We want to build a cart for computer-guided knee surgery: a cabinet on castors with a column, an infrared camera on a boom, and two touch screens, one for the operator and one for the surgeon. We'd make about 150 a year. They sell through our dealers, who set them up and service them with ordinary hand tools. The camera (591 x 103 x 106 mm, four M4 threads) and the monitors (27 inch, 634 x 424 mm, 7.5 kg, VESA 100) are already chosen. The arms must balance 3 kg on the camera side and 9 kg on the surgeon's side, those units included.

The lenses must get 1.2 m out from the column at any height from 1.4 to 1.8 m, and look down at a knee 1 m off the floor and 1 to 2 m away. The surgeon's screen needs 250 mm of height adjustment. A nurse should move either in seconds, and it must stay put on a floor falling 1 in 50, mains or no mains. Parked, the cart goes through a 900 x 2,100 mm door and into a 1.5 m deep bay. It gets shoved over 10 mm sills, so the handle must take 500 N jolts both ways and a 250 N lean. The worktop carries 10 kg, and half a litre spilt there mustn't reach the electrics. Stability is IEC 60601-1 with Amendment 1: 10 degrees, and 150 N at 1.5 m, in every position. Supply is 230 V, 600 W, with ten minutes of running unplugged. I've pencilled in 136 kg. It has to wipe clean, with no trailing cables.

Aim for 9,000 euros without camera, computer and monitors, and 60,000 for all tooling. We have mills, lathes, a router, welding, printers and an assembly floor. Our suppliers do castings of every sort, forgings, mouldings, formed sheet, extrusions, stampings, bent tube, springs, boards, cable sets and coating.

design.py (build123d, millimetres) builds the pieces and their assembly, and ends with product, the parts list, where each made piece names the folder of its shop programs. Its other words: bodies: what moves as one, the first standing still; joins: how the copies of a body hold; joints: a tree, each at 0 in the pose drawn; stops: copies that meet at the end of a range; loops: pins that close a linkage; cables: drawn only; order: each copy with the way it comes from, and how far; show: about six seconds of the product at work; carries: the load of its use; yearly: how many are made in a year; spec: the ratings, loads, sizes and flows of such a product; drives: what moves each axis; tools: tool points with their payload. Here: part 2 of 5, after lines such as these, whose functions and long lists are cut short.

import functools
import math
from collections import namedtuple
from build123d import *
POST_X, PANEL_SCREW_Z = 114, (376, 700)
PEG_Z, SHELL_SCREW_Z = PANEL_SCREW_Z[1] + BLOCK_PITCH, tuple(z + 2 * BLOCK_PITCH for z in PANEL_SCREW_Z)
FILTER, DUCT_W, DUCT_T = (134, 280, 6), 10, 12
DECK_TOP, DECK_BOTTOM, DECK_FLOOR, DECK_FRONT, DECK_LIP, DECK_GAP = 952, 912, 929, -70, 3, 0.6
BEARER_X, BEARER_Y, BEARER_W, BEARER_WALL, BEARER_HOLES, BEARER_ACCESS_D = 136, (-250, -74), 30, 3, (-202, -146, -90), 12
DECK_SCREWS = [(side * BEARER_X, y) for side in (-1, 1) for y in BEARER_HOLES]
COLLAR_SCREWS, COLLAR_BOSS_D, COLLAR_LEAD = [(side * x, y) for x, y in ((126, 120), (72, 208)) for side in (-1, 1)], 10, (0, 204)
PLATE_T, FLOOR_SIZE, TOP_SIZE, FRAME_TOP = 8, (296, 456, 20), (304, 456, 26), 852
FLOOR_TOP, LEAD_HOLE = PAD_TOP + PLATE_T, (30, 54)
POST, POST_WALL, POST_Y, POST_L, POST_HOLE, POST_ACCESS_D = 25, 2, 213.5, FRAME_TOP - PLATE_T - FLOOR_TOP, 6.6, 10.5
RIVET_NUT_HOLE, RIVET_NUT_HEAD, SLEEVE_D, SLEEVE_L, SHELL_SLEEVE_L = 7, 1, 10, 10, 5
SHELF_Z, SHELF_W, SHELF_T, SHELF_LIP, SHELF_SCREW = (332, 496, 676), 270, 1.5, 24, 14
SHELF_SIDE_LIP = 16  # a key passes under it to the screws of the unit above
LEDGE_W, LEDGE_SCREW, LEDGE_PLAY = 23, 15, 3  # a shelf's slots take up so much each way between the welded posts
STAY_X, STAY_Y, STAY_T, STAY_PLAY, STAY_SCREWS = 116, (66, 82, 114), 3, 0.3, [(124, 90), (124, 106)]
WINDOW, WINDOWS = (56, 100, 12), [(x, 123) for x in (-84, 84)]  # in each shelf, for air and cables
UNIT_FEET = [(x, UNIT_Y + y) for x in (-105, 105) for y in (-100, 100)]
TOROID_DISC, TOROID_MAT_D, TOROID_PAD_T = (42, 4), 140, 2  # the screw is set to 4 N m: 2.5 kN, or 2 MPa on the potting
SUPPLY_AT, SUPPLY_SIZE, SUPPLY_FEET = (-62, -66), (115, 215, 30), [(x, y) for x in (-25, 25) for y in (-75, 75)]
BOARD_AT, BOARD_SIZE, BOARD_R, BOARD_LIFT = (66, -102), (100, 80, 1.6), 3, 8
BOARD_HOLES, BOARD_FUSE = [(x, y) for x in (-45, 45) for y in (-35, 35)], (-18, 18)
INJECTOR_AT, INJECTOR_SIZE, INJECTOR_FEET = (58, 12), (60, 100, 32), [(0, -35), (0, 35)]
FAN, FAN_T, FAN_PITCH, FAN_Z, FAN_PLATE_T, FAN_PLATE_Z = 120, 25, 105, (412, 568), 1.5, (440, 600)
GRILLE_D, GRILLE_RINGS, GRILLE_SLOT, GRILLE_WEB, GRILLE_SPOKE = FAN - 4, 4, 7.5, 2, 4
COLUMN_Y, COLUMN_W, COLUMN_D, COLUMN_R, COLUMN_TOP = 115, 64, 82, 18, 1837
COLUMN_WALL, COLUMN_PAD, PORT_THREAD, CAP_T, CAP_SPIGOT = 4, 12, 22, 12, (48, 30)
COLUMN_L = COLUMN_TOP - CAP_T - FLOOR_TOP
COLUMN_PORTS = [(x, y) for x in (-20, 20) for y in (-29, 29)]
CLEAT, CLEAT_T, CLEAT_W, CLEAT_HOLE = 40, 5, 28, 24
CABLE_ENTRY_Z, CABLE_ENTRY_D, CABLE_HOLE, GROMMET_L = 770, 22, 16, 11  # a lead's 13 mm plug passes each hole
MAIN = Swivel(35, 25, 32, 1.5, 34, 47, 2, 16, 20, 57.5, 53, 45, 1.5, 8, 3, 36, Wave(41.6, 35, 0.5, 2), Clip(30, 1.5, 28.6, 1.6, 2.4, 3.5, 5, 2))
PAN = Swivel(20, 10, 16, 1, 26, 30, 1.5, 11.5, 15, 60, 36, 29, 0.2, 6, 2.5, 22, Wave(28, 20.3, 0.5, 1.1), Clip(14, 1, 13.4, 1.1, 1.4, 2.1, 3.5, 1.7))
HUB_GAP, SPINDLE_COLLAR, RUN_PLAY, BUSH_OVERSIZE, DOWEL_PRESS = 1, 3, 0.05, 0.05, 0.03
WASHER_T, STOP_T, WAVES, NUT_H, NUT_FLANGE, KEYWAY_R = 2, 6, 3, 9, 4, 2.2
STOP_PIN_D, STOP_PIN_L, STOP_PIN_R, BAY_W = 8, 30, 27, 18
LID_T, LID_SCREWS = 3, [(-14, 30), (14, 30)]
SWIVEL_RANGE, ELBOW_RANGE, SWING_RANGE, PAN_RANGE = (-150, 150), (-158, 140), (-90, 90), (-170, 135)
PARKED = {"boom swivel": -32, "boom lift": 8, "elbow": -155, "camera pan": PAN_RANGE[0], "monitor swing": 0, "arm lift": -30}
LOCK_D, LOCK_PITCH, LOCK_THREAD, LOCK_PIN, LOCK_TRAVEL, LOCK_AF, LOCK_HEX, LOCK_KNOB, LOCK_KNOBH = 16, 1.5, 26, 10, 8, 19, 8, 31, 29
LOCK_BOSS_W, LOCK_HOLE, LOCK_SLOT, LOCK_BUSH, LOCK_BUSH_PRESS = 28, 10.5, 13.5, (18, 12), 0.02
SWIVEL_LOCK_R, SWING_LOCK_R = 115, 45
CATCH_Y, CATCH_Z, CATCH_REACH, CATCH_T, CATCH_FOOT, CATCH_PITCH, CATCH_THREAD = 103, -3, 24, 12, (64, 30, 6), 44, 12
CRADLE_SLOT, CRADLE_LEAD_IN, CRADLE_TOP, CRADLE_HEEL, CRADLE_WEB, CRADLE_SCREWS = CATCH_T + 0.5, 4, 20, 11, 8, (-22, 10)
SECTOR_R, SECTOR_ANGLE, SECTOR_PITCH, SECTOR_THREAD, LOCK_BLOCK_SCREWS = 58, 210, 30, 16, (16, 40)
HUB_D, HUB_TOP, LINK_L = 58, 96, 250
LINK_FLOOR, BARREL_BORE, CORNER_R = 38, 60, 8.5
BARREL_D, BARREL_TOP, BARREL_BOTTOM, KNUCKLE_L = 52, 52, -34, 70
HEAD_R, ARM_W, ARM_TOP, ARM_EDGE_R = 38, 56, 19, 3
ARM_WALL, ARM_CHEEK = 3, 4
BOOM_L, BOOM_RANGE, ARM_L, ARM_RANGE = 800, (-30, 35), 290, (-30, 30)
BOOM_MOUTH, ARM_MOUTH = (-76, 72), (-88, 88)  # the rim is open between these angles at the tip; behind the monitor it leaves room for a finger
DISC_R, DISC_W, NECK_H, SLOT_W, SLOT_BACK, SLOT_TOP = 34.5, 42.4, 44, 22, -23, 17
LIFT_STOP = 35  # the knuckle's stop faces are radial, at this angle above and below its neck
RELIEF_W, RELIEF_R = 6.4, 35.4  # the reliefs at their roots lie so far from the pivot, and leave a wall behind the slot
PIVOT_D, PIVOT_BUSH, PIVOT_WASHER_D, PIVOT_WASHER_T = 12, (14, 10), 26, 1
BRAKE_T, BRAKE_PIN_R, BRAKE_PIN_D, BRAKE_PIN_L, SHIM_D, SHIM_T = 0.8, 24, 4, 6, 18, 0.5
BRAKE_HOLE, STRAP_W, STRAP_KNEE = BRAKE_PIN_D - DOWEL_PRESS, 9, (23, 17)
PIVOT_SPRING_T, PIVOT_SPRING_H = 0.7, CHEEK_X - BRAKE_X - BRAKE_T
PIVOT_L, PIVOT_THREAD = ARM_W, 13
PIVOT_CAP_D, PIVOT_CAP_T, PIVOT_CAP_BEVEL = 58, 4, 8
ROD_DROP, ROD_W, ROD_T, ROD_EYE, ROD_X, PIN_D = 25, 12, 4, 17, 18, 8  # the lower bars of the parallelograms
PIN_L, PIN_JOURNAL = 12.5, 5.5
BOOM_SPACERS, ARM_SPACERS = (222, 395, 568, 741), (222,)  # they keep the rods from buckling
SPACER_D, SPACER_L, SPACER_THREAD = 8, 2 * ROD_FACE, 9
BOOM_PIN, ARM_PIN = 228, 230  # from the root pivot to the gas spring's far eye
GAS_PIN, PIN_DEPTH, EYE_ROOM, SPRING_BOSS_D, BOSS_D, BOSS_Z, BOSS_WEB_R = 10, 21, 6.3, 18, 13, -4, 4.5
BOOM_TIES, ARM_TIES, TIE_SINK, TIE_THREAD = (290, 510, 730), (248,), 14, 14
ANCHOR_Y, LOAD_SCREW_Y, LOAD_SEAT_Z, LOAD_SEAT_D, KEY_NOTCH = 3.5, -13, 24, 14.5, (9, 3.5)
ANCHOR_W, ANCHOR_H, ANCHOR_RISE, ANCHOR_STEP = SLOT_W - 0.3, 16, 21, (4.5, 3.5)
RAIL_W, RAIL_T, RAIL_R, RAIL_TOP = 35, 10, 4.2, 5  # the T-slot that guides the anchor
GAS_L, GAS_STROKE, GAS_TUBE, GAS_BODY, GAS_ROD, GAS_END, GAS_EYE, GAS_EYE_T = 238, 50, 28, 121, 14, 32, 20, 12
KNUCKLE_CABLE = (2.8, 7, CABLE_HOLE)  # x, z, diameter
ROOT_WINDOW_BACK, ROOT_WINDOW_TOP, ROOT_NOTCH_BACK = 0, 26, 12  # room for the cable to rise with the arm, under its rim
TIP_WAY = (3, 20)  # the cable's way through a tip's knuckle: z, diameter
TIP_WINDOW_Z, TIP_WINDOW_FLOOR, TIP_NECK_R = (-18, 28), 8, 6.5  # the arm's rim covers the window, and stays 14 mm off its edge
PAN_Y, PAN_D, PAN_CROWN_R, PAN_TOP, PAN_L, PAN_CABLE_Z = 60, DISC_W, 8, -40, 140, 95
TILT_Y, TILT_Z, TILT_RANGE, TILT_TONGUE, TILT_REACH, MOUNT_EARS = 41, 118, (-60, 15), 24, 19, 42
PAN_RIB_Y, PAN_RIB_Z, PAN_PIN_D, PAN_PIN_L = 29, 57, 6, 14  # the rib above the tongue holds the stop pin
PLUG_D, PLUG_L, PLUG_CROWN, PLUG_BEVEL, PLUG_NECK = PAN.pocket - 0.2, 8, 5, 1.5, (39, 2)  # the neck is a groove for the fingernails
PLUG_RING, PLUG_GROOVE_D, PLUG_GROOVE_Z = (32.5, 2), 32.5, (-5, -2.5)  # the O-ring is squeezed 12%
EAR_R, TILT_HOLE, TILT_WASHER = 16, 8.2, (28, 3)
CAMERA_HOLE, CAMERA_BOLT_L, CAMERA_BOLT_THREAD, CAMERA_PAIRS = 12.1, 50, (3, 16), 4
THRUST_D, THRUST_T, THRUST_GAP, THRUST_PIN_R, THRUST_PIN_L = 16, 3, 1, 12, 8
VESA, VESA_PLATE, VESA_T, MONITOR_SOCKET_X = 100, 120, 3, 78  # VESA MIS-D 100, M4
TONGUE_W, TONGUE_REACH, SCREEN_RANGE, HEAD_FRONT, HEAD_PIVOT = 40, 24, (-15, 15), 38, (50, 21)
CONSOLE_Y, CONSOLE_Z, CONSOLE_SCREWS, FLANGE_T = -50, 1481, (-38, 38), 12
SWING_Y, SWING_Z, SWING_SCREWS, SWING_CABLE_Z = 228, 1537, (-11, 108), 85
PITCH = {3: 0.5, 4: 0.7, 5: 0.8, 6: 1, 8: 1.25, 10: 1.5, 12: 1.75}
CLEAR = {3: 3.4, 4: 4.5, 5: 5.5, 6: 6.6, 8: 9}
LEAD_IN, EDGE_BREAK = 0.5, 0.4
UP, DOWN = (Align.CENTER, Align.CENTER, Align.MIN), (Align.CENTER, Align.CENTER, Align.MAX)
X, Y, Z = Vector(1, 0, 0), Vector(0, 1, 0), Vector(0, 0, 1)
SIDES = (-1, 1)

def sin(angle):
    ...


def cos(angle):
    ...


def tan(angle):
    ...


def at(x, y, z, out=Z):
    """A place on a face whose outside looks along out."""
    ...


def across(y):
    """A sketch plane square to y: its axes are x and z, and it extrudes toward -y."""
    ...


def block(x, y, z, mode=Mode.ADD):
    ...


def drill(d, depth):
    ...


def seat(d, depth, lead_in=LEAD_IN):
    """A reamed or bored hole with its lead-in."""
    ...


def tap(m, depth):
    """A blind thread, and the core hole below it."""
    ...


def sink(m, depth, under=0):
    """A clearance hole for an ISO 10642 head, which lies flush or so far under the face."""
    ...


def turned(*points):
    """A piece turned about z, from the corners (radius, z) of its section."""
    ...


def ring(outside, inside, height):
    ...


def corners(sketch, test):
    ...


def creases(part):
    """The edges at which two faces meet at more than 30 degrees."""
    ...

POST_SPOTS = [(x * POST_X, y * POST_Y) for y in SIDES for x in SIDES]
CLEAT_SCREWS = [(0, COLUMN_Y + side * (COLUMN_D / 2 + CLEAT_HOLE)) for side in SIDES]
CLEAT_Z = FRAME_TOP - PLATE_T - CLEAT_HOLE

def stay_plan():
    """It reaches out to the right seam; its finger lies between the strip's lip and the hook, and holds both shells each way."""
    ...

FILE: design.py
def make_top_plate():
    """A closed roof over the electrics; the leads' hole lies under the collar. Its two ears are the seams' top stays."""
    with BuildPart() as plate:
        with BuildSketch():
            RectangleRounded(*TOP_SIZE)
            add(stay_plan())
            mirror(stay_plan(), Plane.YZ)
            with Locations((0, COLUMN_Y)):
                RectangleRounded(COLUMN_W + 1, COLUMN_D + 1, COLUMN_R + 0.5, mode=Mode.SUBTRACT)
            for spots, d in ((DECK_SCREWS, BEARER_ACCESS_D), (COLLAR_SCREWS, CLEAR[4]), (POST_SPOTS, 10), ([LEAD_HOLE], CABLE_ENTRY_D)):
                with Locations(*spots):
                    Circle(d / 2, mode=Mode.SUBTRACT)
        extrude(amount=PLATE_T)
        with Locations(*[(x, y, PLATE_T) for x, y in CLEAT_SCREWS]):
            drill(8, PLATE_T)
    return plate.part


BEARER_H = DECK_BOTTOM - FRAME_TOP
BEARER_WAYS = [at(0, y, -BEARER_H / 2, -Z) for y in BEARER_HOLES]


def make_deck_bearer():
    """Rectangular tube, welded onto the top plate; the deck's screws go up through it and clamp its top wall."""
    with BuildPart() as tube:
        with BuildSketch(across(BEARER_Y[1])):
            RectangleRounded(BEARER_W, BEARER_H, 2 * BEARER_WALL)
            RectangleRounded(BEARER_W - 2 * BEARER_WALL, BEARER_H - 2 * BEARER_WALL, BEARER_WALL, mode=Mode.SUBTRACT)
        extrude(amount=BEARER_Y[1] - BEARER_Y[0])
        with Locations(*BEARER_WAYS):
            drill(CLEAR[6], BEARER_H)
            drill(BEARER_ACCESS_D, BEARER_WALL + 1)
    return tube.part


def post_face(z, side=-1):
    """A place on a post's outer face, or on its inner one."""
    return at(0, side * POST / 2, z - FLOOR_TOP, side * Y)


def post(ways_in, rivet_nuts=()):
    """Square tube; a screw's head passes the wall at its way in, and clamps the far wall."""
    with BuildPart() as tube:
        with BuildSketch():
            RectangleRounded(POST, POST, 2 * POST_WALL)
            RectangleRounded(POST - 2 * POST_WALL, POST - 2 * POST_WALL, POST_WALL, mode=Mode.SUBTRACT)
        extrude(amount=POST_L)
        with Locations(*ways_in):
            drill(POST_HOLE, POST)
            drill(POST_ACCESS_D, POST_WALL + 1)
        for z in rivet_nuts:
            with Locations(post_face(z)):
                drill(RIVET_NUT_HOLE, POST_WALL + 1)
    return tube.part


SHELF_SCREW_Z, RIVET_NUT_Z = [z - SHELF_SCREW for z in SHELF_Z], PANEL_SCREW_Z + SHELL_SCREW_Z + FAN_PLATE_Z
SHELF_WAYS, FRONT_WAYS = [post_face(z) for z in SHELF_SCREW_Z], [post_face(z, 1) for z in PANEL_SCREW_Z]


def make_rear_post():
    return post(SHELF_WAYS, RIVET_NUT_Z)


def make_front_post():
    return post(SHELF_WAYS + FRONT_WAYS)


def channel(plane, width, height, thickness, length):
    """Sheet bent to a U whose back lies on the plane's x axis and whose legs hang down; inner radius of one thickness."""
    with BuildPart() as bent:
        for wall, mode in ((0, Mode.ADD), (thickness, Mode.SUBTRACT)):
            with BuildSketch(plane) as section:
                with Locations((0, -wall)):
                    Rectangle(width - 2 * wall, height, align=(Align.CENTER, Align.MAX))
                fillet(section.vertices().group_by(Axis.Y)[-1], 2 * thickness - wall)
            extrude(amount=length / 2, both=True, mode=mode)
    return bent.part


SHELF_L, SHELF_CORNER = 2 * POST_Y - POST, 3 * SHELF_T
LEDGE_SCREWS = [(side * POST_X, SHELF_L / 2 - LEDGE_SCREW) for side in SIDES]
STAY_SPOTS = [(side * x, y) for side in SIDES for x, y in STAY_SCREWS]


def make_shelf():
    """One pattern serves all three; its top is z = 0. Its lip is screwed to the rear posts, and its slotted front end onto a ledge."""
    with BuildPart() as shelf:
        add(channel(Plane.YZ, SHELF_L, SHELF_LIP, SHELF_T, SHELF_W - 2 * SHELF_CORNER))
        split(bisect_by=across(SHELF_L / 2 - SHELF_CORNER))
        add(channel(Plane.XZ, SHELF_W, SHELF_SIDE_LIP, SHELF_T, SHELF_L - 2 * SHELF_CORNER))
        with BuildSketch():
            with Locations((0, COLUMN_Y)):
                RectangleRounded(COLUMN_W + 4, COLUMN_D + 4, COLUMN_R + 2)
            with Locations(*WINDOWS):
                RectangleRounded(*WINDOW)
            with Locations(*LEDGE_SCREWS):
                SlotCenterToCenter(2 * LEDGE_PLAY, CLEAR[5], rotation=90)
            with Locations(*UNIT_FEET, *STAY_SPOTS, *[(SUPPLY_AT[0] + x, SUPPLY_AT[1] + y) for x, y in SUPPLY_FEET],
                           *[(INJECTOR_AT[0] + x, INJECTOR_AT[1] + y) for x, y in INJECTOR_FEET]):
                Circle(CLEAR[4] / 2)
            with Locations(*[(BOARD_AT[0] + x, BOARD_AT[1] + y) for x, y in BOARD_HOLES]):
                Circle(4.2 / 2)  # M3 clinch standoffs
        extrude(amount=-SHELF_T, mode=Mode.SUBTRACT)
        with Locations(*[at(side * POST_X, -SHELF_L / 2, -SHELF_SCREW, -Y) for side in SIDES]):
            drill(6.4, SHELF_T)  # M5 clinch nuts
    return shelf.part


def make_shelf_ledge():
    """An angle across the front posts; its top is z = 0."""
    with BuildPart() as ledge:
        add(channel(Plane.YZ, SHELF_L, SHELF_LIP - SHELF_T, SHELF_T, SHELF_W - 2 * (SHELF_CORNER + LEDGE_PLAY)))
        split(bisect_by=across(SHELF_L / 2 - LEDGE_W), keep=Keep.BOTTOM)
        with Locations(*[place for x, y in LEDGE_SCREWS for place in (at(x, y, 0), at(x, SHELF_L / 2, SHELF_T - SHELF_SCREW, Y))]):
            drill(6.4, SHELF_T)  # M5 clinch nuts
    return ledge.part


FAN_MIDDLE = sum(FAN_Z) / 2
FAN_SCREWS = [(x * FAN_PITCH / 2, z + y * FAN_PITCH / 2) for z in FAN_Z for x in SIDES for y in SIDES]


def grille():
    """Its rings carry the filter mat against a fan's suction, and keep fingers from the rotor."""
    with BuildSketch() as slots:
        for k in range(GRILLE_RINGS):
            outer = GRILLE_D / 2 - k * (GRILLE_SLOT + GRILLE_WEB)
            Circle(outer)
            Circle(outer - GRILLE_SLOT, mode=Mode.SUBTRACT)
        for side in SIDES:
            Rectangle(FAN, GRILLE_SPOKE, rotation=side * 45, mode=Mode.SUBTRACT)
    return slots.sketch


def make_fan_plate():
    with BuildPart() as plate:
        with BuildSketch() as flat:
            Rectangle(FAN + 38, FAN_Z[1] - FAN_Z[0] + FAN + 30)
            with Locations(*[(0, z - FAN_MIDDLE) for z in FAN_PLATE_Z]):
                Rectangle(2 * POST_X + 22, 26)
            fillet(flat.vertices(), 5)
            for z in FAN_Z:
                add(Pos(0, z - FAN_MIDDLE) * grille(), mode=Mode.SUBTRACT)
            for spots, d in ((FAN_SCREWS, CLEAR[4]), ([(side * POST_X, z) for side in SIDES for z in FAN_PLATE_Z], CLEAR[5])):
                with Locations(*[(x, z - FAN_MIDDLE) for x, z in spots]):
                    Circle(d / 2, mode=Mode.SUBTRACT)
        extrude(amount=FAN_PLATE_T)
    return plate.part


def make_fan_duct():
    """Soft foam between fan plate and service panel, drawn free: the fans draw only through the vents."""
    with BuildPart() as duct:
        with BuildSketch():
            Rectangle(FILTER[0] + 2 * DUCT_W, FILTER[1] + 2 * DUCT_W)
            Rectangle(*FILTER[:2], mode=Mode.SUBTRACT)
        extrude(amount=DUCT_T)
    return duct.part


def make_air_filter():
    """It lies in the duct, behind the vents."""
    with BuildPart() as mat:
        Box(*FILTER, align=UP)
    return mat.part


def make_transformer_disc():
    """It spreads the screw's force over the potting, through a rubber pad."""
    return ring(TOROID_DISC[0], CLEAR[8], TOROID_DISC[1])


def make_column_cleat():
    """Stock angle that ties the column to the top plate."""
    with BuildPart() as cleat:
        block((-CLEAT_W / 2, CLEAT_W / 2), (0, CLEAT), (0, CLEAT_T))
        block((-CLEAT_W / 2, CLEAT_W / 2), (0, CLEAT_T), (0, CLEAT))
        with Locations(at(0, CLEAT_HOLE, 0, -Z), at(0, 0, CLEAT_HOLE, -Y)):
            drill(CLEAR[8], CLEAT_T)
    return cleat.part


def make_control_board():
    with BuildPart() as board:
        with BuildSketch():
            RectangleRounded(*BOARD_SIZE[:2], BOARD_R)
            with Locations(*BOARD_HOLES):
                Circle(1.6, mode=Mode.SUBTRACT)
            with Locations(BOARD_FUSE):  # for the fuse holder's peg
                Circle(1.35, mode=Mode.SUBTRACT)
        extrude(amount=BOARD_SIZE[2])
    return board.part


# ---------------------------------------------------------------- column


def column_section():
    with BuildSketch() as void:
        Rectangle(COLUMN_W - 2 * COLUMN_WALL, COLUMN_D - 2 * COLUMN_PAD)
        with Locations(*COLUMN_PORTS):
            Circle(9.5, mode=Mode.SUBTRACT)
        fillet(void.vertices(), 1.5)
    with BuildSketch() as section:
        RectangleRounded(COLUMN_W, COLUMN_D, COLUMN_R)
        add(void.sketch, mode=Mode.SUBTRACT)
        with Locations(*COLUMN_PORTS):
            Circle((6 - PITCH[6]) / 2, mode=Mode.SUBTRACT)
    return section.sketch


def on_column(side, z):
    return at(0, side * COLUMN_D / 2, z - FLOOR_TOP, side * Y)


COLUMN_ENDS = [at(x, y, z, out) for x, y in COLUMN_PORTS for z, out in ((0, -Z), (COLUMN_L, Z))]
CATCH = Pos(0, CATCH_Y, CATCH_Z) * Rot(-PARKED["boom lift"], 0, 0) * at(ARM_W / 2, 0, 0, X)  # on the boom; it lies level when parked
PARKED_BOOM = (Rot(0, 0, PARKED["boom swivel"]) * Pos(0, LINK_L, COLUMN_TOP) * Rot(0, 0, PARKED["elbow"]) * Pos(0, KNUCKLE_L, -BARREL_TOP)
               * Rot(PARKED["boom lift"], 0, 0))
CRADLE_X, CRADLE_Y, CRADLE_Z = (PARKED_BOOM * CATCH * Pos(0, 0, CATCH_REACH)).position  # the catch's eye, from the column's axis
LOCK_BLOCK_Z = SWING_Z - BARREL_TOP + BARREL_BOTTOM - STOP_T - HUB_GAP
COLUMN_THREADS = [on_column(side, CLEAT_Z) for side in SIDES] + [on_column(side, height + z) for side, height, screws in (
    (-1, CONSOLE_Z, CONSOLE_SCREWS), (1, SWING_Z, SWING_SCREWS), (1, LOCK_BLOCK_Z, LOCK_BLOCK_SCREWS), (1, CRADLE_Z, CRADLE_SCREWS)) for z in screws]
COLUMN_ENTRIES = [(on_column(-1, CABLE_ENTRY_Z), CABLE_ENTRY_D), (on_column(-1, CONSOLE_Z), CABLE_HOLE),
                  (on_column(1, SWING_Z + SWING_CABLE_Z), CABLE_HOLE)]


def make_column():
    with BuildPart() as column:
        extrude(column_section(), COLUMN_L)
        with Locations(*COLUMN_ENDS):
            drill(6, PORT_THREAD)
        with Locations(*COLUMN_THREADS):
            drill(8, 2 * COLUMN_PAD)
        for place, d in COLUMN_ENTRIES:
            with Locations(place):
                drill(d, 2 * COLUMN_PAD)
    return column.part


def cross_hole(size, radius):
    """Where the screw that clocks and secures a spindle's bonded foot enters a barrel of that radius."""
    return at(0, -radius, size.foot / -2 - 5, -Y)


def spindle_seat(size, radius):
    seat(size.d, size.foot + 0.5)
    with Locations(cross_hole(size, radius)):
        sink(5, radius - size.d / 2 + 1, size.sunk)


CAP_LOCK = Rot(0, 0, PARKED["boom swivel"]) * at(0, -SWIVEL_LOCK_R, -LOCK_THREAD, -Z)


def make_column_cap():
    """Its horn carries the swivel's lock, whose pin rises into the link."""
    lock = (CAP_LOCK.position.X, CAP_LOCK.position.Y)
    with BuildPart() as cap:
        with BuildSketch():
            RectangleRounded(COLUMN_W, COLUMN_D, COLUMN_R)
            SlotCenterPoint(Vector(lock) / 2, lock, LOCK_BOSS_W)
            for amount in (12, -12):  # rounds the inside corners
                offset(amount=amount)
        extrude(amount=-CAP_T)
        with Locations(lock):
            Cylinder(LOCK_BOSS_W / 2, LOCK_THREAD, align=DOWN)
        chamfer(cap.faces().sort_by(Axis.Z)[-1].edges(), 1)
        with Locations((0, 0, -CAP_T)):
            Cylinder(CAP_SPIGOT[0] / 2, CAP_SPIGOT[1], align=DOWN)
        chamfer(cap.faces().sort_by(Axis.Z)[0].edges(), 1)
        with Locations(CAP_LOCK):
            drill(LOCK_D, LOCK_THREAD)
        spindle_seat(MAIN, CAP_SPIGOT[0] / 2)
        drill(MAIN.bore + 3, CAP_T + CAP_SPIGOT[1])
        with Locations(*COLUMN_PORTS):
            sink(6, CAP_T)
    return cap.part


# ---------------------------------------------------------------- transport locks

CATCH_SCREWS = [Pos(side * CATCH_PITCH / 2, 0) for side in SIDES]
CRADLE_LOCK = at(CRADLE_X, CRADLE_Y, -CRADLE_SLOT / 2 - LOCK_THREAD, -Z)
BLOCK_LOCK = at(0, SWING_LOCK_R, -LOCK_THREAD, -Z)
SECTOR_SCREWS = [(side * SECTOR_PITCH / 2, 0) for side in SIDES]


def make_boom_catch():
    """Its foot lies on the boom's right cheek. Its nose stops in the cradle, where the pin finds its slot."""
    length, width, thickness = CATCH_FOOT
    with BuildPart() as catch:
        with BuildSketch():
            RectangleRounded(length, width, 8)
        extrude(amount=thickness)
        with BuildSketch(Plane.XZ):
            Rectangle(LOCK_BOSS_W, CATCH_REACH, align=(Align.CENTER, Align.MIN))
            with Locations((0, CATCH_REACH)):
                Circle(LOCK_BOSS_W / 2)
                SlotOverall(LOCK_SLOT, LOCK_HOLE, mode=Mode.SUBTRACT)
        extrude(amount=CATCH_T / 2, both=True)
        with Locations(*[Pos(0, 0, thickness) * screw for screw in CATCH_SCREWS]):
            sink(5, thickness)
    return catch.part


def make_boom_cradle():
    """A fork on the column's front: its jaws carry the boom's catch up and down. Its origin is the column's axis, level with the slot."""
    back, end = CRADLE_X - LOCK_BOSS_W / 2, CRADLE_X + LOCK_BOSS_W / 2
    heights = (CRADLE_LOCK.position.Z, CRADLE_TOP)
    with BuildPart() as cradle:
        block((-CRADLE_HEEL, back), (COLUMN_D / 2, COLUMN_D / 2 + FLANGE_T), heights)
        block((back - CRADLE_WEB, end), (CRADLE_Y - LOCK_BOSS_W / 2, CRADLE_Y + LOCK_BOSS_W / 2), heights)
        ends = cradle.edges().filter_by(Axis.Y).group_by(Axis.X)
        fillet(ends[0] + ends[-1], 3)
        block((back, end), (0, COLUMN_D), (-CRADLE_SLOT / 2, CRADLE_SLOT / 2), Mode.SUBTRACT)
        chamfer(cradle.edges().filter_by(Axis.Y).group_by(Axis.X)[-1].filter_by(lambda e: abs(e.center().Z) < CRADLE_SLOT), CRADLE_LEAD_IN)
        with Locations(*[at(0, COLUMN_D / 2, z, -Y) for z in CRADLE_SCREWS]):
            drill(CLEAR[8], FLANGE_T)
        with Locations(CRADLE_LOCK):
            drill(LOCK_D, LOCK_THREAD)
    return cradle.part


def make_swing_sector():
    """Under the monitor arm's root. It covers the lock through the whole swing, so that the pin rides on it until it finds the slot."""
    with BuildPart() as sector:
        with BuildSketch() as flat:
            Circle(SECTOR_R)
            Polygon((0, 0), *[(2 * SECTOR_R * sin(a), -2 * SECTOR_R * cos(a)) for a in (SECTOR_ANGLE / 2, 180, -SECTOR_ANGLE / 2)], align=None,
                    mode=Mode.SUBTRACT)
            Circle(BARREL_D / 2)
            fillet(corners(flat, lambda v: v.Y > 1), 6)
            with Locations((0, -SWING_LOCK_R)):
                SlotOverall(LOCK_SLOT, LOCK_HOLE, rotation=90, mode=Mode.SUBTRACT)
        extrude(amount=STOP_T)
        with Locations(*[at(x, y, 0, -Z) for x, y in SECTOR_SCREWS]):
            sink(8, STOP_T)
    return sector.part


def make_lock_block():
    """On the column's front, under the sector; its origin is the swing's axis."""
    with BuildPart() as bracket:
        with Locations((0, SWING_LOCK_R)):
            Cylinder(LOCK_BOSS_W / 2, LOCK_THREAD, align=DOWN)
        block((-LOCK_BOSS_W / 2, LOCK_BOSS_W / 2), (SWING_LOCK_R, SWING_REACH), (-LOCK_THREAD, 0))
        block((-LOCK_BOSS_W / 2, LOCK_BOSS_W / 2), (SWING_REACH - FLANGE_T, SWING_REACH), (0, LOCK_BLOCK_SCREWS[1] + 10))
        with Locations(*[at(0, SWING_REACH, z, Y) for z in LOCK_BLOCK_SCREWS]):
            drill(CLEAR[8], FLANGE_T)
        with Locations(BLOCK_LOCK):
            drill(LOCK_D, LOCK_THREAD)
    return bracket.part


# ---------------------------------------------------------------- swivels
# A spindle stands in its carrier; the hub turns on two bushes. The ring nut presses three nested wave washers on the keyed stop
# washer, which drags on the friction washer; its lug meets a pin in the hub. A socket tightens the nut on the spindle's shoulder,
# which sets the springs; a circlip above it keeps it there.


def wave_seats(size):
    return [size.floor + WASHER_T + STOP_T + k * size.wave.t for k in range(WAVES)]


def nut_seat(size):
    return wave_seats(size)[-1] + size.wave.height


def nut_top(size):
    return nut_seat(size) + NUT_H


def spindle_top(size):
    return nut_top(size) + size.clip.slot + size.clip.edge


def keyway_end(size):
    return size.floor + WASHER_T - KEYWAY_R


def spindle(size):
    r, bore, thread, shoulder, top = size.d / 2, size.bore / 2, size.thread / 2, nut_seat(size), spindle_top(size)
    end, groove, land = nut_top(size), size.clip.groove / 2, size.clip.shaft / 2
    run, root, relief = r - RUN_PLAY / 2, thread - 0.75 * size.pitch, 2 * size.pitch
    with BuildPart() as shaft:
        add(turned((bore + 1, -size.foot), (r - 1, -size.foot), (run, 1 - size.foot), (run, 0), (size.flange / 2, 0),
                   (size.flange / 2, SPINDLE_COLLAR), (run, SPINDLE_COLLAR),
                   (run, shoulder - LEAD_IN), (run - LEAD_IN, shoulder), (root, shoulder), (root, shoulder + relief), (thread, shoulder + relief),
                   (thread, end - 1), (land, end), (groove, end), (groove, end + size.clip.slot), (land, end + size.clip.slot), (land, top),
                   (bore + LEAD_IN, top), (bore, top - LEAD_IN), (bore, 1 - size.foot)))
        for side in SIDES:
            with BuildSketch(across(side * (run - size.key_depth))):
                with Locations((0, keyway_end(size))):
                    RectangleRounded(size.key_w, 40, KEYWAY_R, align=(Align.CENTER, Align.MIN))
            extrude(amount=2 * size.key_depth, dir=side * Y, mode=Mode.SUBTRACT)
        with Locations(cross_hole(size, r)):
            drill(5, r)
    return shaft.part


def make_spindle():
    return spindle(MAIN)


def make_pan_spindle():
    return spindle(PAN)


def ring_nut(size):
    with BuildPart() as nut:
        Cylinder(size.washer / 2, NUT_FLANGE, align=UP)
        add(prism(size.flats, NUT_H))
        Cylinder(size.thread / 2, NUT_H, align=UP, mode=Mode.SUBTRACT)
    return nut.part


def make_ring_nut():
    return ring_nut(MAIN)


def make_pan_nut():
    return ring_nut(PAN)


def stop_washer(size, travel):
    """Its lug is so wide that its flanks meet the pin at each end of the travel."""
    reach, swept = size.pocket / 2 - 0.4, [(travel[1] - travel[0]) * k / 8 - travel[1] for k in range(9)]
    with BuildPart() as washer:
        with BuildSketch():
            Circle(reach)
            with Locations(Rot(0, 0, swept[0]), Rot(0, 0, swept[-1])):
                if size == MAIN:  # the pin stands upright
                    with Locations((0, -STOP_PIN_R)):
                        Circle(STOP_PIN_D / 2, mode=Mode.SUBTRACT)
                else:  # the pin points at the axis
                    Rectangle(PAN_PIN_D, 2 * reach, align=(Align.CENTER, Align.MAX), mode=Mode.SUBTRACT)
            Polygon((0, 0), *[(2 * reach * sin(a), -2 * reach * cos(a)) for a in swept], align=None, mode=Mode.SUBTRACT)
            Circle(size.washer / 2)
            Circle(size.d / 2 + 0.15, mode=Mode.SUBTRACT)
            with PolarLocations(size.d / 2 - size.key_depth + 0.3, 2, 90):
                Rectangle(size.key_depth + 0.5, size.key_w - 0.3, align=(Align.MIN, Align.CENTER))
        extrude(amount=STOP_T)
    return washer.part


def make_swivel_stop_washer():
    return stop_washer(MAIN, SWIVEL_RANGE)


def make_elbow_stop_washer():
    return stop_washer(MAIN, ELBOW_RANGE)


def make_swing_stop_washer():
    return stop_washer(MAIN, SWING_RANGE)


def make_pan_stop_washer():
    return stop_washer(PAN, PAN_RANGE)


def make_friction_washer():
    return ring(MAIN.washer, MAIN.d + 0.4, WASHER_T)


def make_pan_friction_washer():
    return ring(PAN.washer, PAN.d + 0.4, WASHER_T)


def bush_floor(size):
    return SPINDLE_COLLAR + size.bush_wall


def hub_bores(size, top):
    """Room for collar, bushes and nut in a hub on the z axis."""
    with Locations(at(0, 0, 0, -Z)):
        drill(size.flange + 1, bush_floor(size))
    with Locations(at(0, 0, bush_floor(size), -Z)):  # this chamfer clears the root of the bush's rolled flange
        seat(size.d + 2 * size.bush_wall, size.floor / 2, size.bush_wall)
    with Locations(at(0, 0, size.floor)):
        seat(size.d + 2 * size.bush_wall, size.floor / 2)
    with Locations((0, 0, top)):
        drill(size.pocket, top - size.floor)


def hub_room(reach):
    """All that is cut from a main hub, with the bay toward +y for stop pin and cable."""
    with BuildPart() as hub:
        Cylinder(reach + BAY_W, HUB_TOP, align=UP)
        whole = hub.part
        hub_bores(MAIN, HUB_TOP)
        with BuildSketch(Plane.XY.offset(MAIN.floor)):
            RectangleRounded(BAY_W, reach, CORNER_R, align=(Align.CENTER, Align.MIN))
        extrude(amount=HUB_TOP - MAIN.floor, mode=Mode.SUBTRACT)
        with Locations((0, STOP_PIN_R, MAIN.floor)):
            drill(STOP_PIN_D - DOWEL_PRESS, STOP_PIN_L - WASHER_T - STOP_T + 1)
        with Locations(*[(x, y, HUB_TOP) for x, y in LID_SCREWS]):
            tap(3, 8)
    return whole - hub.part


def hub_plan(front):
    with BuildSketch() as plan:
        Circle(HUB_D / 2)
        Rectangle(TONGUE_W, front, align=(Align.CENTER, Align.MIN))
        fillet(corners(plan, lambda v: 1 < v.Y < HUB_D / 2), 10)
    return plan.sketch


LINK_HUBS = (Location(), Pos(0, LINK_L) * Rot(0, 0, 180))
LINK_BUSH = at(0, SWIVEL_LOCK_R, HUB_GAP, -Z)


def link_plan():
    with BuildSketch() as plan:
        with Locations((0, LINK_L / 2)):
            SlotCenterToCenter(LINK_L, HUB_D, rotation=90)
    return plan.sketch


def make_top_link():
    with BuildPart() as link:
        extrude(Pos(0, 0, HUB_GAP) * link_plan(), HUB_TOP - HUB_GAP)
        chamfer(link.faces().sort_by(Axis.Z)[0].edges(), 1)
        with Locations(*LINK_HUBS):
            add(hub_room(60), mode=Mode.SUBTRACT)
        with BuildSketch(Plane.XY.offset(HUB_TOP)):
            with Locations((0, LINK_L / 2)):
                RectangleRounded(HUB_D - 10, LINK_L - 80, 12)
        extrude(amount=LINK_FLOOR - HUB_TOP, mode=Mode.SUBTRACT)
        with Locations(LINK_BUSH):
            seat(*LOCK_BUSH)
    return link.part


def lid(plan, hubs):
    with BuildPart() as cover:
        extrude(plan, LID_T)
        with Locations(*[hub * Pos(x, y, LID_T) for hub in hubs for x, y in LID_SCREWS]):
            sink(3, LID_T)
    return cover.part


def make_link_lid():
    return lid(link_plan(), LINK_HUBS)

def make_hub_lid():
    return lid(hub_plan(HEAD_FRONT), [Location()])


SWING_REACH = SWING_Y - COLUMN_Y - COLUMN_D / 2


def make_swing_bracket():
    with BuildPart() as bracket:
        extrude(Pos(0, 0, HUB_GAP) * hub_plan(SWING_REACH), HUB_TOP - HUB_GAP)
        block((-TONGUE_W / 2, TONGUE_W / 2), (SWING_REACH - FLANGE_T, SWING_REACH), (SWING_SCREWS[0] - 10, SWING_SCREWS[1] + 10))
        add(hub_room(HEAD_FRONT - 3), mode=Mode.SUBTRACT)
        with Locations(*[at(0, SWING_REACH, z, Y) for z in SWING_SCREWS]):
            drill(CLEAR[8], FLANGE_T)
        with Locations(at(0, SWING_REACH, SWING_CABLE_Z, Y)):
            drill(CABLE_HOLE, SWING_REACH - STOP_PIN_R)
    return bracket.part


# ---------------------------------------------------------------- tilts
# A bolt and disc springs squeeze a fork on a tongue, through two friction washers: two nested discs hold a monitor with 11 N m.
# Two flats of the tongue are the stops.
# The camera's fork is not bent: four pairs of discs press a sleeve that slides in its right ear, and the nut seats on the bolt's shoulder.
# Their 1160 N hold 7 N m, 6.6 after 0.3 mm of wear and 5.4 after 1 mm; the head pulls 2.8 N m, and 4.4 at the rated load.


def tongue(reach, tilt, flat, back):
    """Side view about the pivot; the fork's web lies reach ahead of it."""
    spot = lambda angle, along: (reach * cos(angle) - along * sin(angle), reach * sin(angle) + along * cos(angle))
    low, high, middle = spot(tilt[0], -flat), spot(tilt[1], flat), sum(tilt) / 2
    with BuildSketch() as side:
        with BuildLine():
            Polyline(spot(tilt[1], 3), high, (-back, high[1]), (-back, low[1]), low, spot(tilt[0], -3))
            ThreePointArc(spot(tilt[0], -3), ((reach - 0.8) * cos(middle), (reach - 0.8) * sin(middle)), spot(tilt[1], 3))
        make_face()
    return side.sketch


def pivot_hole(y, z, width, d=TILT_HOLE):
    with Locations(at(width / 2, y, z, X)):
        drill(d, width)


def make_pan_head():
    with BuildPart() as head:
        extrude(Pos(0, 0, HUB_GAP) * hub_plan(HEAD_FRONT), HUB_TOP - HUB_GAP)
        extrude(Plane.YZ * Pos(HEAD_PIVOT) * tongue(TONGUE_REACH, SCREEN_RANGE, 14, HEAD_PIVOT[0] - HEAD_FRONT + 1), TONGUE_W / 2, both=True)
        add(hub_room(HEAD_FRONT - 3), mode=Mode.SUBTRACT)
        with Locations(at(0, HEAD_FRONT, SWING_CABLE_Z, Y)):
            drill(CABLE_HOLE, HEAD_FRONT - STOP_PIN_R)
        pivot_hole(*HEAD_PIVOT, TONGUE_W)
    return head.part


CONSOLE_REACH = COLUMN_Y - COLUMN_D / 2 - CONSOLE_Y


def make_console_bracket():
    with BuildPart() as bracket:
        with BuildSketch(Plane.YZ) as side:
            add(tongue(TONGUE_REACH, SCREEN_RANGE, 14, CONSOLE_REACH))
            with Locations((-CONSOLE_REACH, 0)):
                Rectangle(FLANGE_T, CONSOLE_SCREWS[1] - CONSOLE_SCREWS[0] + 22, align=(Align.MIN, Align.CENTER))
            fillet(corners(side, lambda v: abs(v.X + CONSOLE_REACH - FLANGE_T) < 0.01 and abs(v.Y) < CONSOLE_SCREWS[1]), 8.5)
        extrude(amount=TONGUE_W / 2, both=True)
        with BuildSketch(Plane.XY.offset(-CABLE_HOLE / 2 - 1)):  # the cable climbs out here
            with Locations((0, -54)):
                SlotOverall(68, CABLE_HOLE + 2, rotation=90)
        extrude(amount=40, mode=Mode.SUBTRACT)
        with Locations(*[at(0, -CONSOLE_REACH, z, -Y) for z in CONSOLE_SCREWS]):
            drill(CLEAR[8], FLANGE_T)
        with Locations(at(0, -CONSOLE_REACH, 0, -Y)):
            drill(CABLE_HOLE, 42)
        pivot_hole(0, 0, TONGUE_W)
    return bracket.part


FORK_W = TONGUE_W + 2 * TILT_WASHER[1] + 2 * VESA_T
VESA_SCREWS = [(x * VESA / 2, z * VESA / 2) for x in SIDES for z in SIDES]


def make_tilt_bracket():
    """Its origin is the pivot; the monitor lies on its face, toward +y."""
    face = TONGUE_REACH + VESA_T
    with BuildPart() as bracket:
        add(channel(Plane.XY.shift_origin((0, face, 0)), FORK_W, face + EAR_R + 1, VESA_T, 60))
        with BuildSketch(Plane.YZ):
            Circle(EAR_R)
            Polygon((0, -EAR_R), (face - 3 * VESA_T, -30), (face, -30), (face, 30), (face - 3 * VESA_T, 30), (0, EAR_R), align=None)
        extrude(amount=FORK_W, both=True, mode=Mode.INTERSECT)
        with BuildSketch(across(face)) as flat:
            Rectangle(FORK_W - 4 * VESA_T - 4, VESA_PLATE)
            with GridLocations(0, VESA_PLATE - 24, 1, 2):
                RectangleRounded(VESA_PLATE, 24, 6)
            with Locations(*VESA_SCREWS):
                Circle(CLEAR[4] / 2, mode=Mode.SUBTRACT)
        extrude(amount=VESA_T)
        pivot_hole(0, 0, FORK_W)
    return bracket.part


def make_tilt_washer():
    return ring(TILT_WASHER[0], TILT_HOLE + 0.2, TILT_WASHER[1])


# ---------------------------------------------------------------- spring arms
# The arm is the upper bar of a parallelogram and two rods are the lower one. A gas spring pushes from an anchor, which the
# load screw raises or lowers in the root knuckle, to a pin in the arm. The ends of the arm's rim stop on two faces of the knuckle.
# Brakes: a friction washer is bonded to each face of a knuckle. A disc spring presses a steel plate on it; the spring stands on a
# shim, chosen at assembly. The plate's eye is pressed on a pin in the cheek, and keeps spring and shim captive while the arm is closed.
# Four brakes hold an arm with 7 N m, and with 5 after 0.3 mm of wear.


def knuckle_seats(toward):
    """Seats for pivot and rods in both faces of a knuckle's disc; the rods leave along toward (y)"""
    for side in SIDES:
        with BuildSketch() as recess:
            Polygon((-12 * toward, -DISC_R - 2), (-12 * toward, -14), (3 * toward, -14), (40 * toward, 13), (40 * toward, -DISC_R - 2), align=None)
            fillet(corners(recess, lambda v: abs(v.X + 12 * toward) < 0.01 and v.Y > -DISC_R), 6)
        extrude(Plane.YZ.offset(side * ROD_X) * recess.sketch, 10, dir=side * X, mode=Mode.SUBTRACT)
        with Locations(at(side * DISC_W / 2, 0, 0, side * X)):
            seat(PIVOT_BUSH[0], DISC_W / 2)
        with Locations(at(side * ROD_X, 0, -ROD_DROP, side * X)):
            drill(PIN_D - DOWEL_PRESS, ROD_X)


def barrel_and_neck(toward):
    """The part of a knuckle that carries a spindle; it lies along toward (y) from the pivot."""
    with BuildPart() as body:
        with BuildSketch(Plane.XY.offset(-NECK_H / 2)) as plan:
            with Locations((0, toward * KNUCKLE_L)):
                Circle(BARREL_D / 2)
            with Locations((0, toward * KNUCKLE_L / 2)):
                Rectangle(DISC_W, KNUCKLE_L)
            fillet(corners(plan, lambda v: 1 < toward * v.Y < KNUCKLE_L - 1), 10)
        extrude(amount=NECK_H)
        with Locations((0, toward * KNUCKLE_L, BARREL_BOTTOM)):
            Cylinder(BARREL_D / 2, BARREL_TOP - BARREL_BOTTOM, align=UP)
        chamfer(body.faces().sort_by(Axis.Z)[0].edges(), 2)
    return body.part


def make_knuckle():
    """Root of the boom; its origin is the pivot."""
    with BuildPart() as knuckle:
        add(barrel_and_neck(-1))
        with BuildSketch(Plane.YZ):
            Circle(DISC_R)
        extrude(amount=DISC_W / 2, both=True)
        with BuildSketch(Plane.YZ):  # the stop faces, and the reliefs at their roots
            with Locations(*[Rot(0, 0, 180 - side * LIFT_STOP) * Pos(RELIEF_R + RELIEF_W / 2, -side * RELIEF_W / 2) for side in SIDES]):
                SlotCenterToCenter(RELIEF_W, RELIEF_W)
        extrude(amount=DISC_W / 2, both=True, mode=Mode.SUBTRACT)
        for back, top in ((SLOT_BACK, SLOT_TOP), (ROOT_WINDOW_BACK, ROOT_WINDOW_TOP), (ROOT_NOTCH_BACK, DISC_R)):
            with BuildSketch(Plane.XY.offset(top)):  # the slot, whose roof steps up over the cable
                with Locations((0, back)):
                    RectangleRounded(SLOT_W, 80, CORNER_R, align=(Align.CENTER, Align.MIN))
            extrude(amount=-2 * DISC_R, mode=Mode.SUBTRACT)
        with BuildSketch(Plane.XY.offset(RAIL_TOP)):
            with Locations((0, SLOT_BACK)):
                RectangleRounded(RAIL_W, RAIL_T, RAIL_R, align=(Align.CENTER, Align.MIN))
        extrude(amount=-2 * DISC_R, mode=Mode.SUBTRACT)
        knuckle_seats(1)
        with Locations((0, -KNUCKLE_L, BARREL_TOP)):
            spindle_seat(MAIN, BARREL_D / 2)
            drill(MAIN.bore + 3, BARREL_BORE)
        with Locations((0, LOAD_SCREW_Y, DISC_R)):
            drill(LOAD_SEAT_D, DISC_R - LOAD_SEAT_Z)
            drill(CLEAR[8], DISC_R)
        with Locations(at(KNUCKLE_CABLE[0], SLOT_BACK + 7, KNUCKLE_CABLE[1], Y)):
            drill(KNUCKLE_CABLE[2], KNUCKLE_L + SLOT_BACK + 7)
    return knuckle.part


SECTOR_THREADS = [at(x, y - KNUCKLE_L, BARREL_BOTTOM, -Z) for x, y in SECTOR_SCREWS]
TIP_SPINDLE = Pos(0, KNUCKLE_L, BARREL_TOP) * Rot(0, 0, 180)


def make_swing_knuckle():
    """Root of the monitor arm: the same, with two threads for the lock's sector."""
    with BuildPart() as knuckle:
        add(make_knuckle())
        with Locations(*SECTOR_THREADS):
            tap(8, SECTOR_THREAD)
    return knuckle.part


def tip_disc(way):
    """The disc of a tip's knuckle, closed wherever the arm's mouth bares it; the cable goes in at a window, and on as far as y = way."""
    with BuildSketch(Plane.YZ) as disc:
        Circle(DISC_R)
        Rectangle(HEAD_R, NECK_H, align=(Align.MIN, Align.CENTER))
        fillet(corners(disc, lambda v: 1 < v.X < DISC_R), TIP_NECK_R)
    extrude(disc.sketch, DISC_W / 2, both=True)
    knuckle_seats(-1)
    with BuildSketch(across(TIP_WINDOW_FLOOR)) as window:
        with Locations((0, TIP_WINDOW_Z[0])):
            RectangleRounded(SLOT_W, TIP_WINDOW_Z[1] - TIP_WINDOW_Z[0], CORNER_R, align=(Align.CENTER, Align.MIN))
    extrude(window.sketch, 2 * DISC_R, mode=Mode.SUBTRACT)
    with Locations(at(0, TIP_WINDOW_FLOOR, TIP_WAY[0], -Y)):
        seat(TIP_WAY[1], way - TIP_WINDOW_FLOOR)


def make_tip_knuckle():
    """Tip of the monitor arm; its origin is the pivot."""
    with BuildPart() as knuckle:
        add(barrel_and_neck(1))
        tip_disc(KNUCKLE_L)
        with Locations(TIP_SPINDLE):
            spindle_seat(MAIN, BARREL_D / 2)
            drill(MAIN.bore + 3, BARREL_BORE)
    return knuckle.part


def make_camera_knuckle():
    """Tip of the boom; its origin is the pivot."""
    with BuildPart() as knuckle:
        with Locations((0, PAN_Y, PAN_TOP)):
            Cylinder(PAN_D / 2, NECK_H / 2 + PAN_CROWN_R - PAN_TOP, align=UP)
        fillet(knuckle.faces().sort_by(Axis.Z)[-1].edges(), PAN_CROWN_R)
        block((-PAN_D / 2, PAN_D / 2), (0, PAN_Y), (-NECK_H / 2, NECK_H / 2))
        tip_disc(PAN_Y + 4)
        with Locations(Pos(0, PAN_Y, PAN_TOP) * Rot(180, 0, 0)):
            spindle_seat(PAN, PAN_D / 2)
            drill(PAN.bore + 5, 14 - PAN_TOP)
        with Locations(at(0, PAN_Y + 4, TIP_WAY[0], Y)):  # the drill's point
            Cone(TIP_WAY[1] / 2, 0, TIP_WAY[1] / 2 * tan(31), align=UP, mode=Mode.SUBTRACT)
    return knuckle.part


def make_anchor():
    """Its wings slide in the knuckle's T-slot and take the spring's moment, so the load screw is loaded only along its axis"""
    back, front = SLOT_BACK - ANCHOR_Y, -GAS_EYE / 2 - 0.3  # the origin is the spring's pin
    with BuildPart() as anchor:
        with BuildSketch(Plane.XY.offset(-ANCHOR_H / 2)):
            with Locations((0, back)):
                Rectangle(ANCHOR_W, ANCHOR_H / 2 - back, align=(Align.CENTER, Align.MIN))
                RectangleRounded(RAIL_W - 0.3, RAIL_T - RUN_PLAY, RAIL_R, align=(Align.CENTER, Align.MIN))
            with Locations((0, front)):
                Rectangle(2 * EYE_ROOM, 60, align=(Align.CENTER, Align.MIN), mode=Mode.SUBTRACT)
        extrude(amount=ANCHOR_H / 2 + ANCHOR_RISE)
        block((-SLOT_W, SLOT_W), (front, ANCHOR_H), (ANCHOR_H / 2, ANCHOR_RISE), Mode.SUBTRACT)  # clears the pivot shaft
        block((-SLOT_W, SLOT_W), (back, back + ANCHOR_STEP[0]), (-ANCHOR_H / 2, ANCHOR_STEP[1] - ANCHOR_H / 2), Mode.SUBTRACT)  # clears the arm's rim
        with Locations(at(ANCHOR_W / 2, 0, 0, X)):
            drill(GAS_PIN - DOWEL_PRESS, ANCHOR_W)
        with Locations((0, LOAD_SCREW_Y - ANCHOR_Y, ANCHOR_RISE)):
            drill(CLEAR[8], ANCHOR_RISE - ANCHOR_H / 2)
            drill(8, ANCHOR_RISE + ANCHOR_H / 2)
    return anchor.part


def arm_side(length, inset=0):
    with BuildSketch() as side:
        with Locations((0, 0), (length, 0)):
            Circle(HEAD_R - inset)
        with Locations((0, inset - HEAD_R)):
            Rectangle(length, HEAD_R + ARM_TOP - 2 * inset, align=Align.MIN)
        fillet(corners(side, lambda v: abs(v.Y - ARM_TOP + inset) < 0.01), 14 + inset)
    return side.sketch


def rim_gap(start, end):
    """Opens a head's rim between two angles."""
    angles = [start + (end - start) * k / 3 for k in range(4)]
    with BuildSketch() as gap:
        Polygon((0, 0), *[(2 * HEAD_R * cos(a), 2 * HEAD_R * sin(a)) for a in angles], align=None)
    return gap.sketch


def arm_half(side, length, travel, pin, ties, tip):
    """Half of an arm, from its seam at x = 0; the right half has the counterbores and the left one the threads."""
    inner, out = ARM_W / 2 - ARM_CHEEK, side * X
    with BuildSketch() as bosses:
        for places, d in (((pin,), SPRING_BOSS_D), (ties, BOSS_D)):
            with Locations(*[(y, BOSS_Z) for y in places]):
                Circle(d / 2 + BOSS_WEB_R)
        offset(amount=-BOSS_WEB_R)  # leaves a web between two that stand close
    with BuildPart() as half:
        extrude(Plane.YZ * arm_side(length), ARM_W / 2, dir=out)
        fillet(half.faces().sort_by(Axis.X)[0 if side < 0 else -1].edges(), ARM_EDGE_R)
        with BuildSketch() as room:
            add(arm_side(length, ARM_WALL))
            add(rim_gap(180 - LIFT_STOP - travel[1], 180 + LIFT_STOP - travel[0]))
            with Locations((length, 0)):
                add(rim_gap(*tip))
            add(bosses.sketch, mode=Mode.SUBTRACT)
        extrude(Plane.YZ * room.sketch, inner, dir=out, mode=Mode.SUBTRACT)
        with BuildSketch(Plane.YZ) as notch:  # on the top stop, a key reaches the load screw through this notch
            with Locations(Rot(0, 0, -travel[1]) * Pos(LOAD_SCREW_Y, HEAD_R)):
                Rectangle(KEY_NOTCH[0], HEAD_R / 2)
        extrude(notch.sketch, KEY_NOTCH[1], dir=out, mode=Mode.SUBTRACT)
        chamfer(ShapeList(creases(half.part)).filter_by(Axis.X), EDGE_BREAK)  # the rim's ends and the notch
        with Locations(at(0, pin, BOSS_Z, -out)):
            drill(GAS_EYE + 2, EYE_ROOM)
            drill(GAS_PIN, PIN_DEPTH)
        with Locations(*[at(side * ARM_W / 2, y, 0, out) for y in (0, length)]):
            drill(PIVOT_D, ARM_CHEEK)
        with Locations(*[at(side * inner, y, 0, -out) for y in (0, length)]):
            drill(SHIM_D + 0.4, SHIM_T)
        with Locations(*[at(side * inner, y, BRAKE_PIN_R, -out) for y in (0, length)]):
            drill(BRAKE_PIN_D - DOWEL_PRESS, ARM_CHEEK)
        for y in ties:
            if side > 0:
                with Locations(at(ARM_W / 2, y, BOSS_Z, out)):
                    drill(8, TIE_SINK)
                    drill(CLEAR[4], ARM_W / 2)
            else:
                with Locations(at(0, y, BOSS_Z, -out)):
                    tap(4, TIE_THREAD)
    return half.part


def make_boom_left_half():
    return arm_half(-1, BOOM_L, BOOM_RANGE, BOOM_PIN, BOOM_TIES, BOOM_MOUTH)


def make_boom_right_half():
    with BuildPart() as half:
        add(arm_half(1, BOOM_L, BOOM_RANGE, BOOM_PIN, BOOM_TIES, BOOM_MOUTH))
        with Locations(*[CATCH * screw for screw in CATCH_SCREWS]):
            Cylinder(BOSS_D / 2, CATCH_THREAD, align=DOWN)
            drill(5, CATCH_THREAD)
    return half.part


def make_arm_left_half():
    return arm_half(-1, ARM_L, ARM_RANGE, ARM_PIN, ARM_TIES, ARM_MOUTH)


def make_arm_right_half():
    return arm_half(1, ARM_L, ARM_RANGE, ARM_PIN, ARM_TIES, ARM_MOUTH)


def rod(length, spacers):
    with BuildPart() as bar:
        with BuildSketch() as flat:
            with Locations((0, 0), (length, 0)):
                Circle(ROD_EYE / 2)
            Rectangle(length, ROD_W, align=(Align.MIN, Align.CENTER))
            fillet(corners(flat, lambda v: abs(abs(v.Y) - ROD_W / 2) < 0.01), 8)
        extrude(amount=ROD_T)
        with Locations((0, 0, ROD_T), (length, 0, ROD_T)):
            drill(PIN_D + 2, ROD_T)
        with Locations(*[(x, 0, ROD_T) for x in spacers]):
            sink(4, ROD_T)
    return bar.part


def make_boom_rod():
    return rod(BOOM_L, BOOM_SPACERS)


def make_arm_rod():
    return rod(ARM_L, ARM_SPACERS)


def make_rod_pin():
    """Its journal runs in a rod's bush; the rest is pressed into the knuckle"""
    r, run = PIN_D / 2, (PIN_D - RUN_PLAY) / 2
    return turned((0, 0), (run - LEAD_IN, 0), (run, LEAD_IN), (run, PIN_JOURNAL), (r, PIN_JOURNAL), (r, PIN_L - LEAD_IN), (r - LEAD_IN, PIN_L),
                  (0, PIN_L))


def tapped_pin(d, length, m, depth):
    r, end = d / 2, length / 2
    with BuildPart() as shaft:
        add(turned((0, -end), (r - LEAD_IN, -end), (r, LEAD_IN - end), (r, end - LEAD_IN), (r - LEAD_IN, end), (0, end)))
        with Locations(at(0, 0, end), at(0, 0, -end, -Z)):
            tap(m, depth)
    return shaft.part


def make_pivot_shaft():
    return tapped_pin(PIVOT_D - RUN_PLAY, PIVOT_L, 5, PIVOT_THREAD)


def make_rod_spacer():
    return tapped_pin(SPACER_D, SPACER_L, 4, SPACER_THREAD)


def make_pivot_cap():
    r = PIVOT_CAP_D / 2
    with BuildPart() as cap:
        add(turned((0, 0), (r, 0), (r, 1), (r - PIVOT_CAP_BEVEL, PIVOT_CAP_T), (0, PIVOT_CAP_T)))
        with Locations((0, 0, PIVOT_CAP_T)):
            sink(5, PIVOT_CAP_T)
    return cap.part


def make_pivot_washer():
    return ring(PIVOT_WASHER_D, PIVOT_D + 0.4, PIVOT_WASHER_T)


def make_brake_plate():
    """Its strap takes the torque to the pin without play, and bends as the friction washer wears"""
    knee, eye = Vector(STRAP_KNEE), Vector(0, BRAKE_PIN_R)
    with BuildPart() as plate:
        with BuildSketch():
            Circle(PIVOT_WASHER_D / 2)
            for end in (Vector(), eye):
                SlotCenterPoint((knee + end) / 2, knee, STRAP_W)
            for amount in (2, -2):  # rounds the inside corners
                offset(amount=amount)
            Circle(PIVOT_D / 2 + 0.15, mode=Mode.SUBTRACT)
            with Locations(eye):
                Circle(BRAKE_HOLE / 2, mode=Mode.SUBTRACT)
        extrude(amount=BRAKE_T)
    return plate.part


# ---------------------------------------------------------------- camera head

PAN_STOP_Z = PAN.floor + WASHER_T + STOP_T / 2


def make_pan_tube():
    """Drawn as a hub, standing up; it hangs the other way up."""
    with BuildPart() as tube:
        with BuildSketch(Plane.XY.offset(HUB_GAP)):
            Circle(PAN_D / 2)
        extrude(amount=PAN_L - HUB_GAP)
        extrude(Plane.YZ * Pos(TILT_Y, TILT_Z) * tongue(TILT_REACH, (-TILT_RANGE[1], -TILT_RANGE[0]), 10, TILT_Y), TILT_TONGUE / 2, both=True)
        block((-TILT_TONGUE / 2, TILT_TONGUE / 2), (0, PAN_RIB_Y), (PAN_RIB_Z, TILT_Z))
        fillet(tube.edges().filter_by(Axis.Z).filter_by(lambda e: abs(e.center().X) < TILT_TONGUE / 2 + 0.1 and 1 < e.center().Y < PAN_D / 2), 10.5)
        hub_bores(PAN, PAN_L)
        with Locations((0, 0, PAN_L)):
            seat(PAN.pocket, PLUG_L)
        pivot_hole(TILT_Y, TILT_Z, TILT_TONGUE, CAMERA_HOLE)
        for d, z in ((PAN_PIN_D - DOWEL_PRESS, PAN_STOP_Z), (CABLE_HOLE, PAN_CABLE_Z)):
            with Locations(at(0, PAN_RIB_Y, z, Y)):
                drill(d, PAN_RIB_Y)
    return tube.part


def make_pan_plug():
    r, fit, groove, (low, high) = PAN_D / 2, PLUG_D / 2, PLUG_GROOVE_D / 2, PLUG_GROOVE_Z
    neck, head = PLUG_NECK[0] / 2, PLUG_NECK[1]
    return turned((0, -PLUG_L), (fit - LEAD_IN, -PLUG_L), (fit, 1 - PLUG_L), (fit, low), (groove, low), (groove, high), (fit, high), (fit, 0),
                  (neck, 0), (neck, head), (r, head), (r, PLUG_CROWN - PLUG_BEVEL), (r - PLUG_BEVEL, PLUG_CROWN), (0, PLUG_CROWN))


THRUST_X = TILT_TONGUE / 2 + PIVOT_WASHER_T
MOUNT_FORK = (-THRUST_X, THRUST_X + THRUST_T + THRUST_GAP)
CAMERA_NUT_X, CAMERA_PAIR_H = CAMERA_BOLT_L - MOUNT_EARS / 2, PIVOT_SPRING_H + PIVOT_SPRING_T
THRUST_L = CAMERA_NUT_X - CAMERA_PAIRS * CAMERA_PAIR_H - THRUST_X


def make_thrust_sleeve():
    """Its flange slides on a pin in the ear, and so turns with the camera"""
    bore, run = CAMERA_HOLE / 2, (THRUST_D - RUN_PLAY) / 2
    with BuildPart() as sleeve:
        add(turned((bore, 0), (EAR_R, 0), (EAR_R, THRUST_T), (run, THRUST_T), (run, THRUST_L - LEAD_IN), (run - LEAD_IN, THRUST_L), (bore, THRUST_L)))
        with Locations((THRUST_PIN_R, 0, THRUST_T)):
            drill(BRAKE_PIN_D + 0.1, THRUST_T)
    return sleeve.part
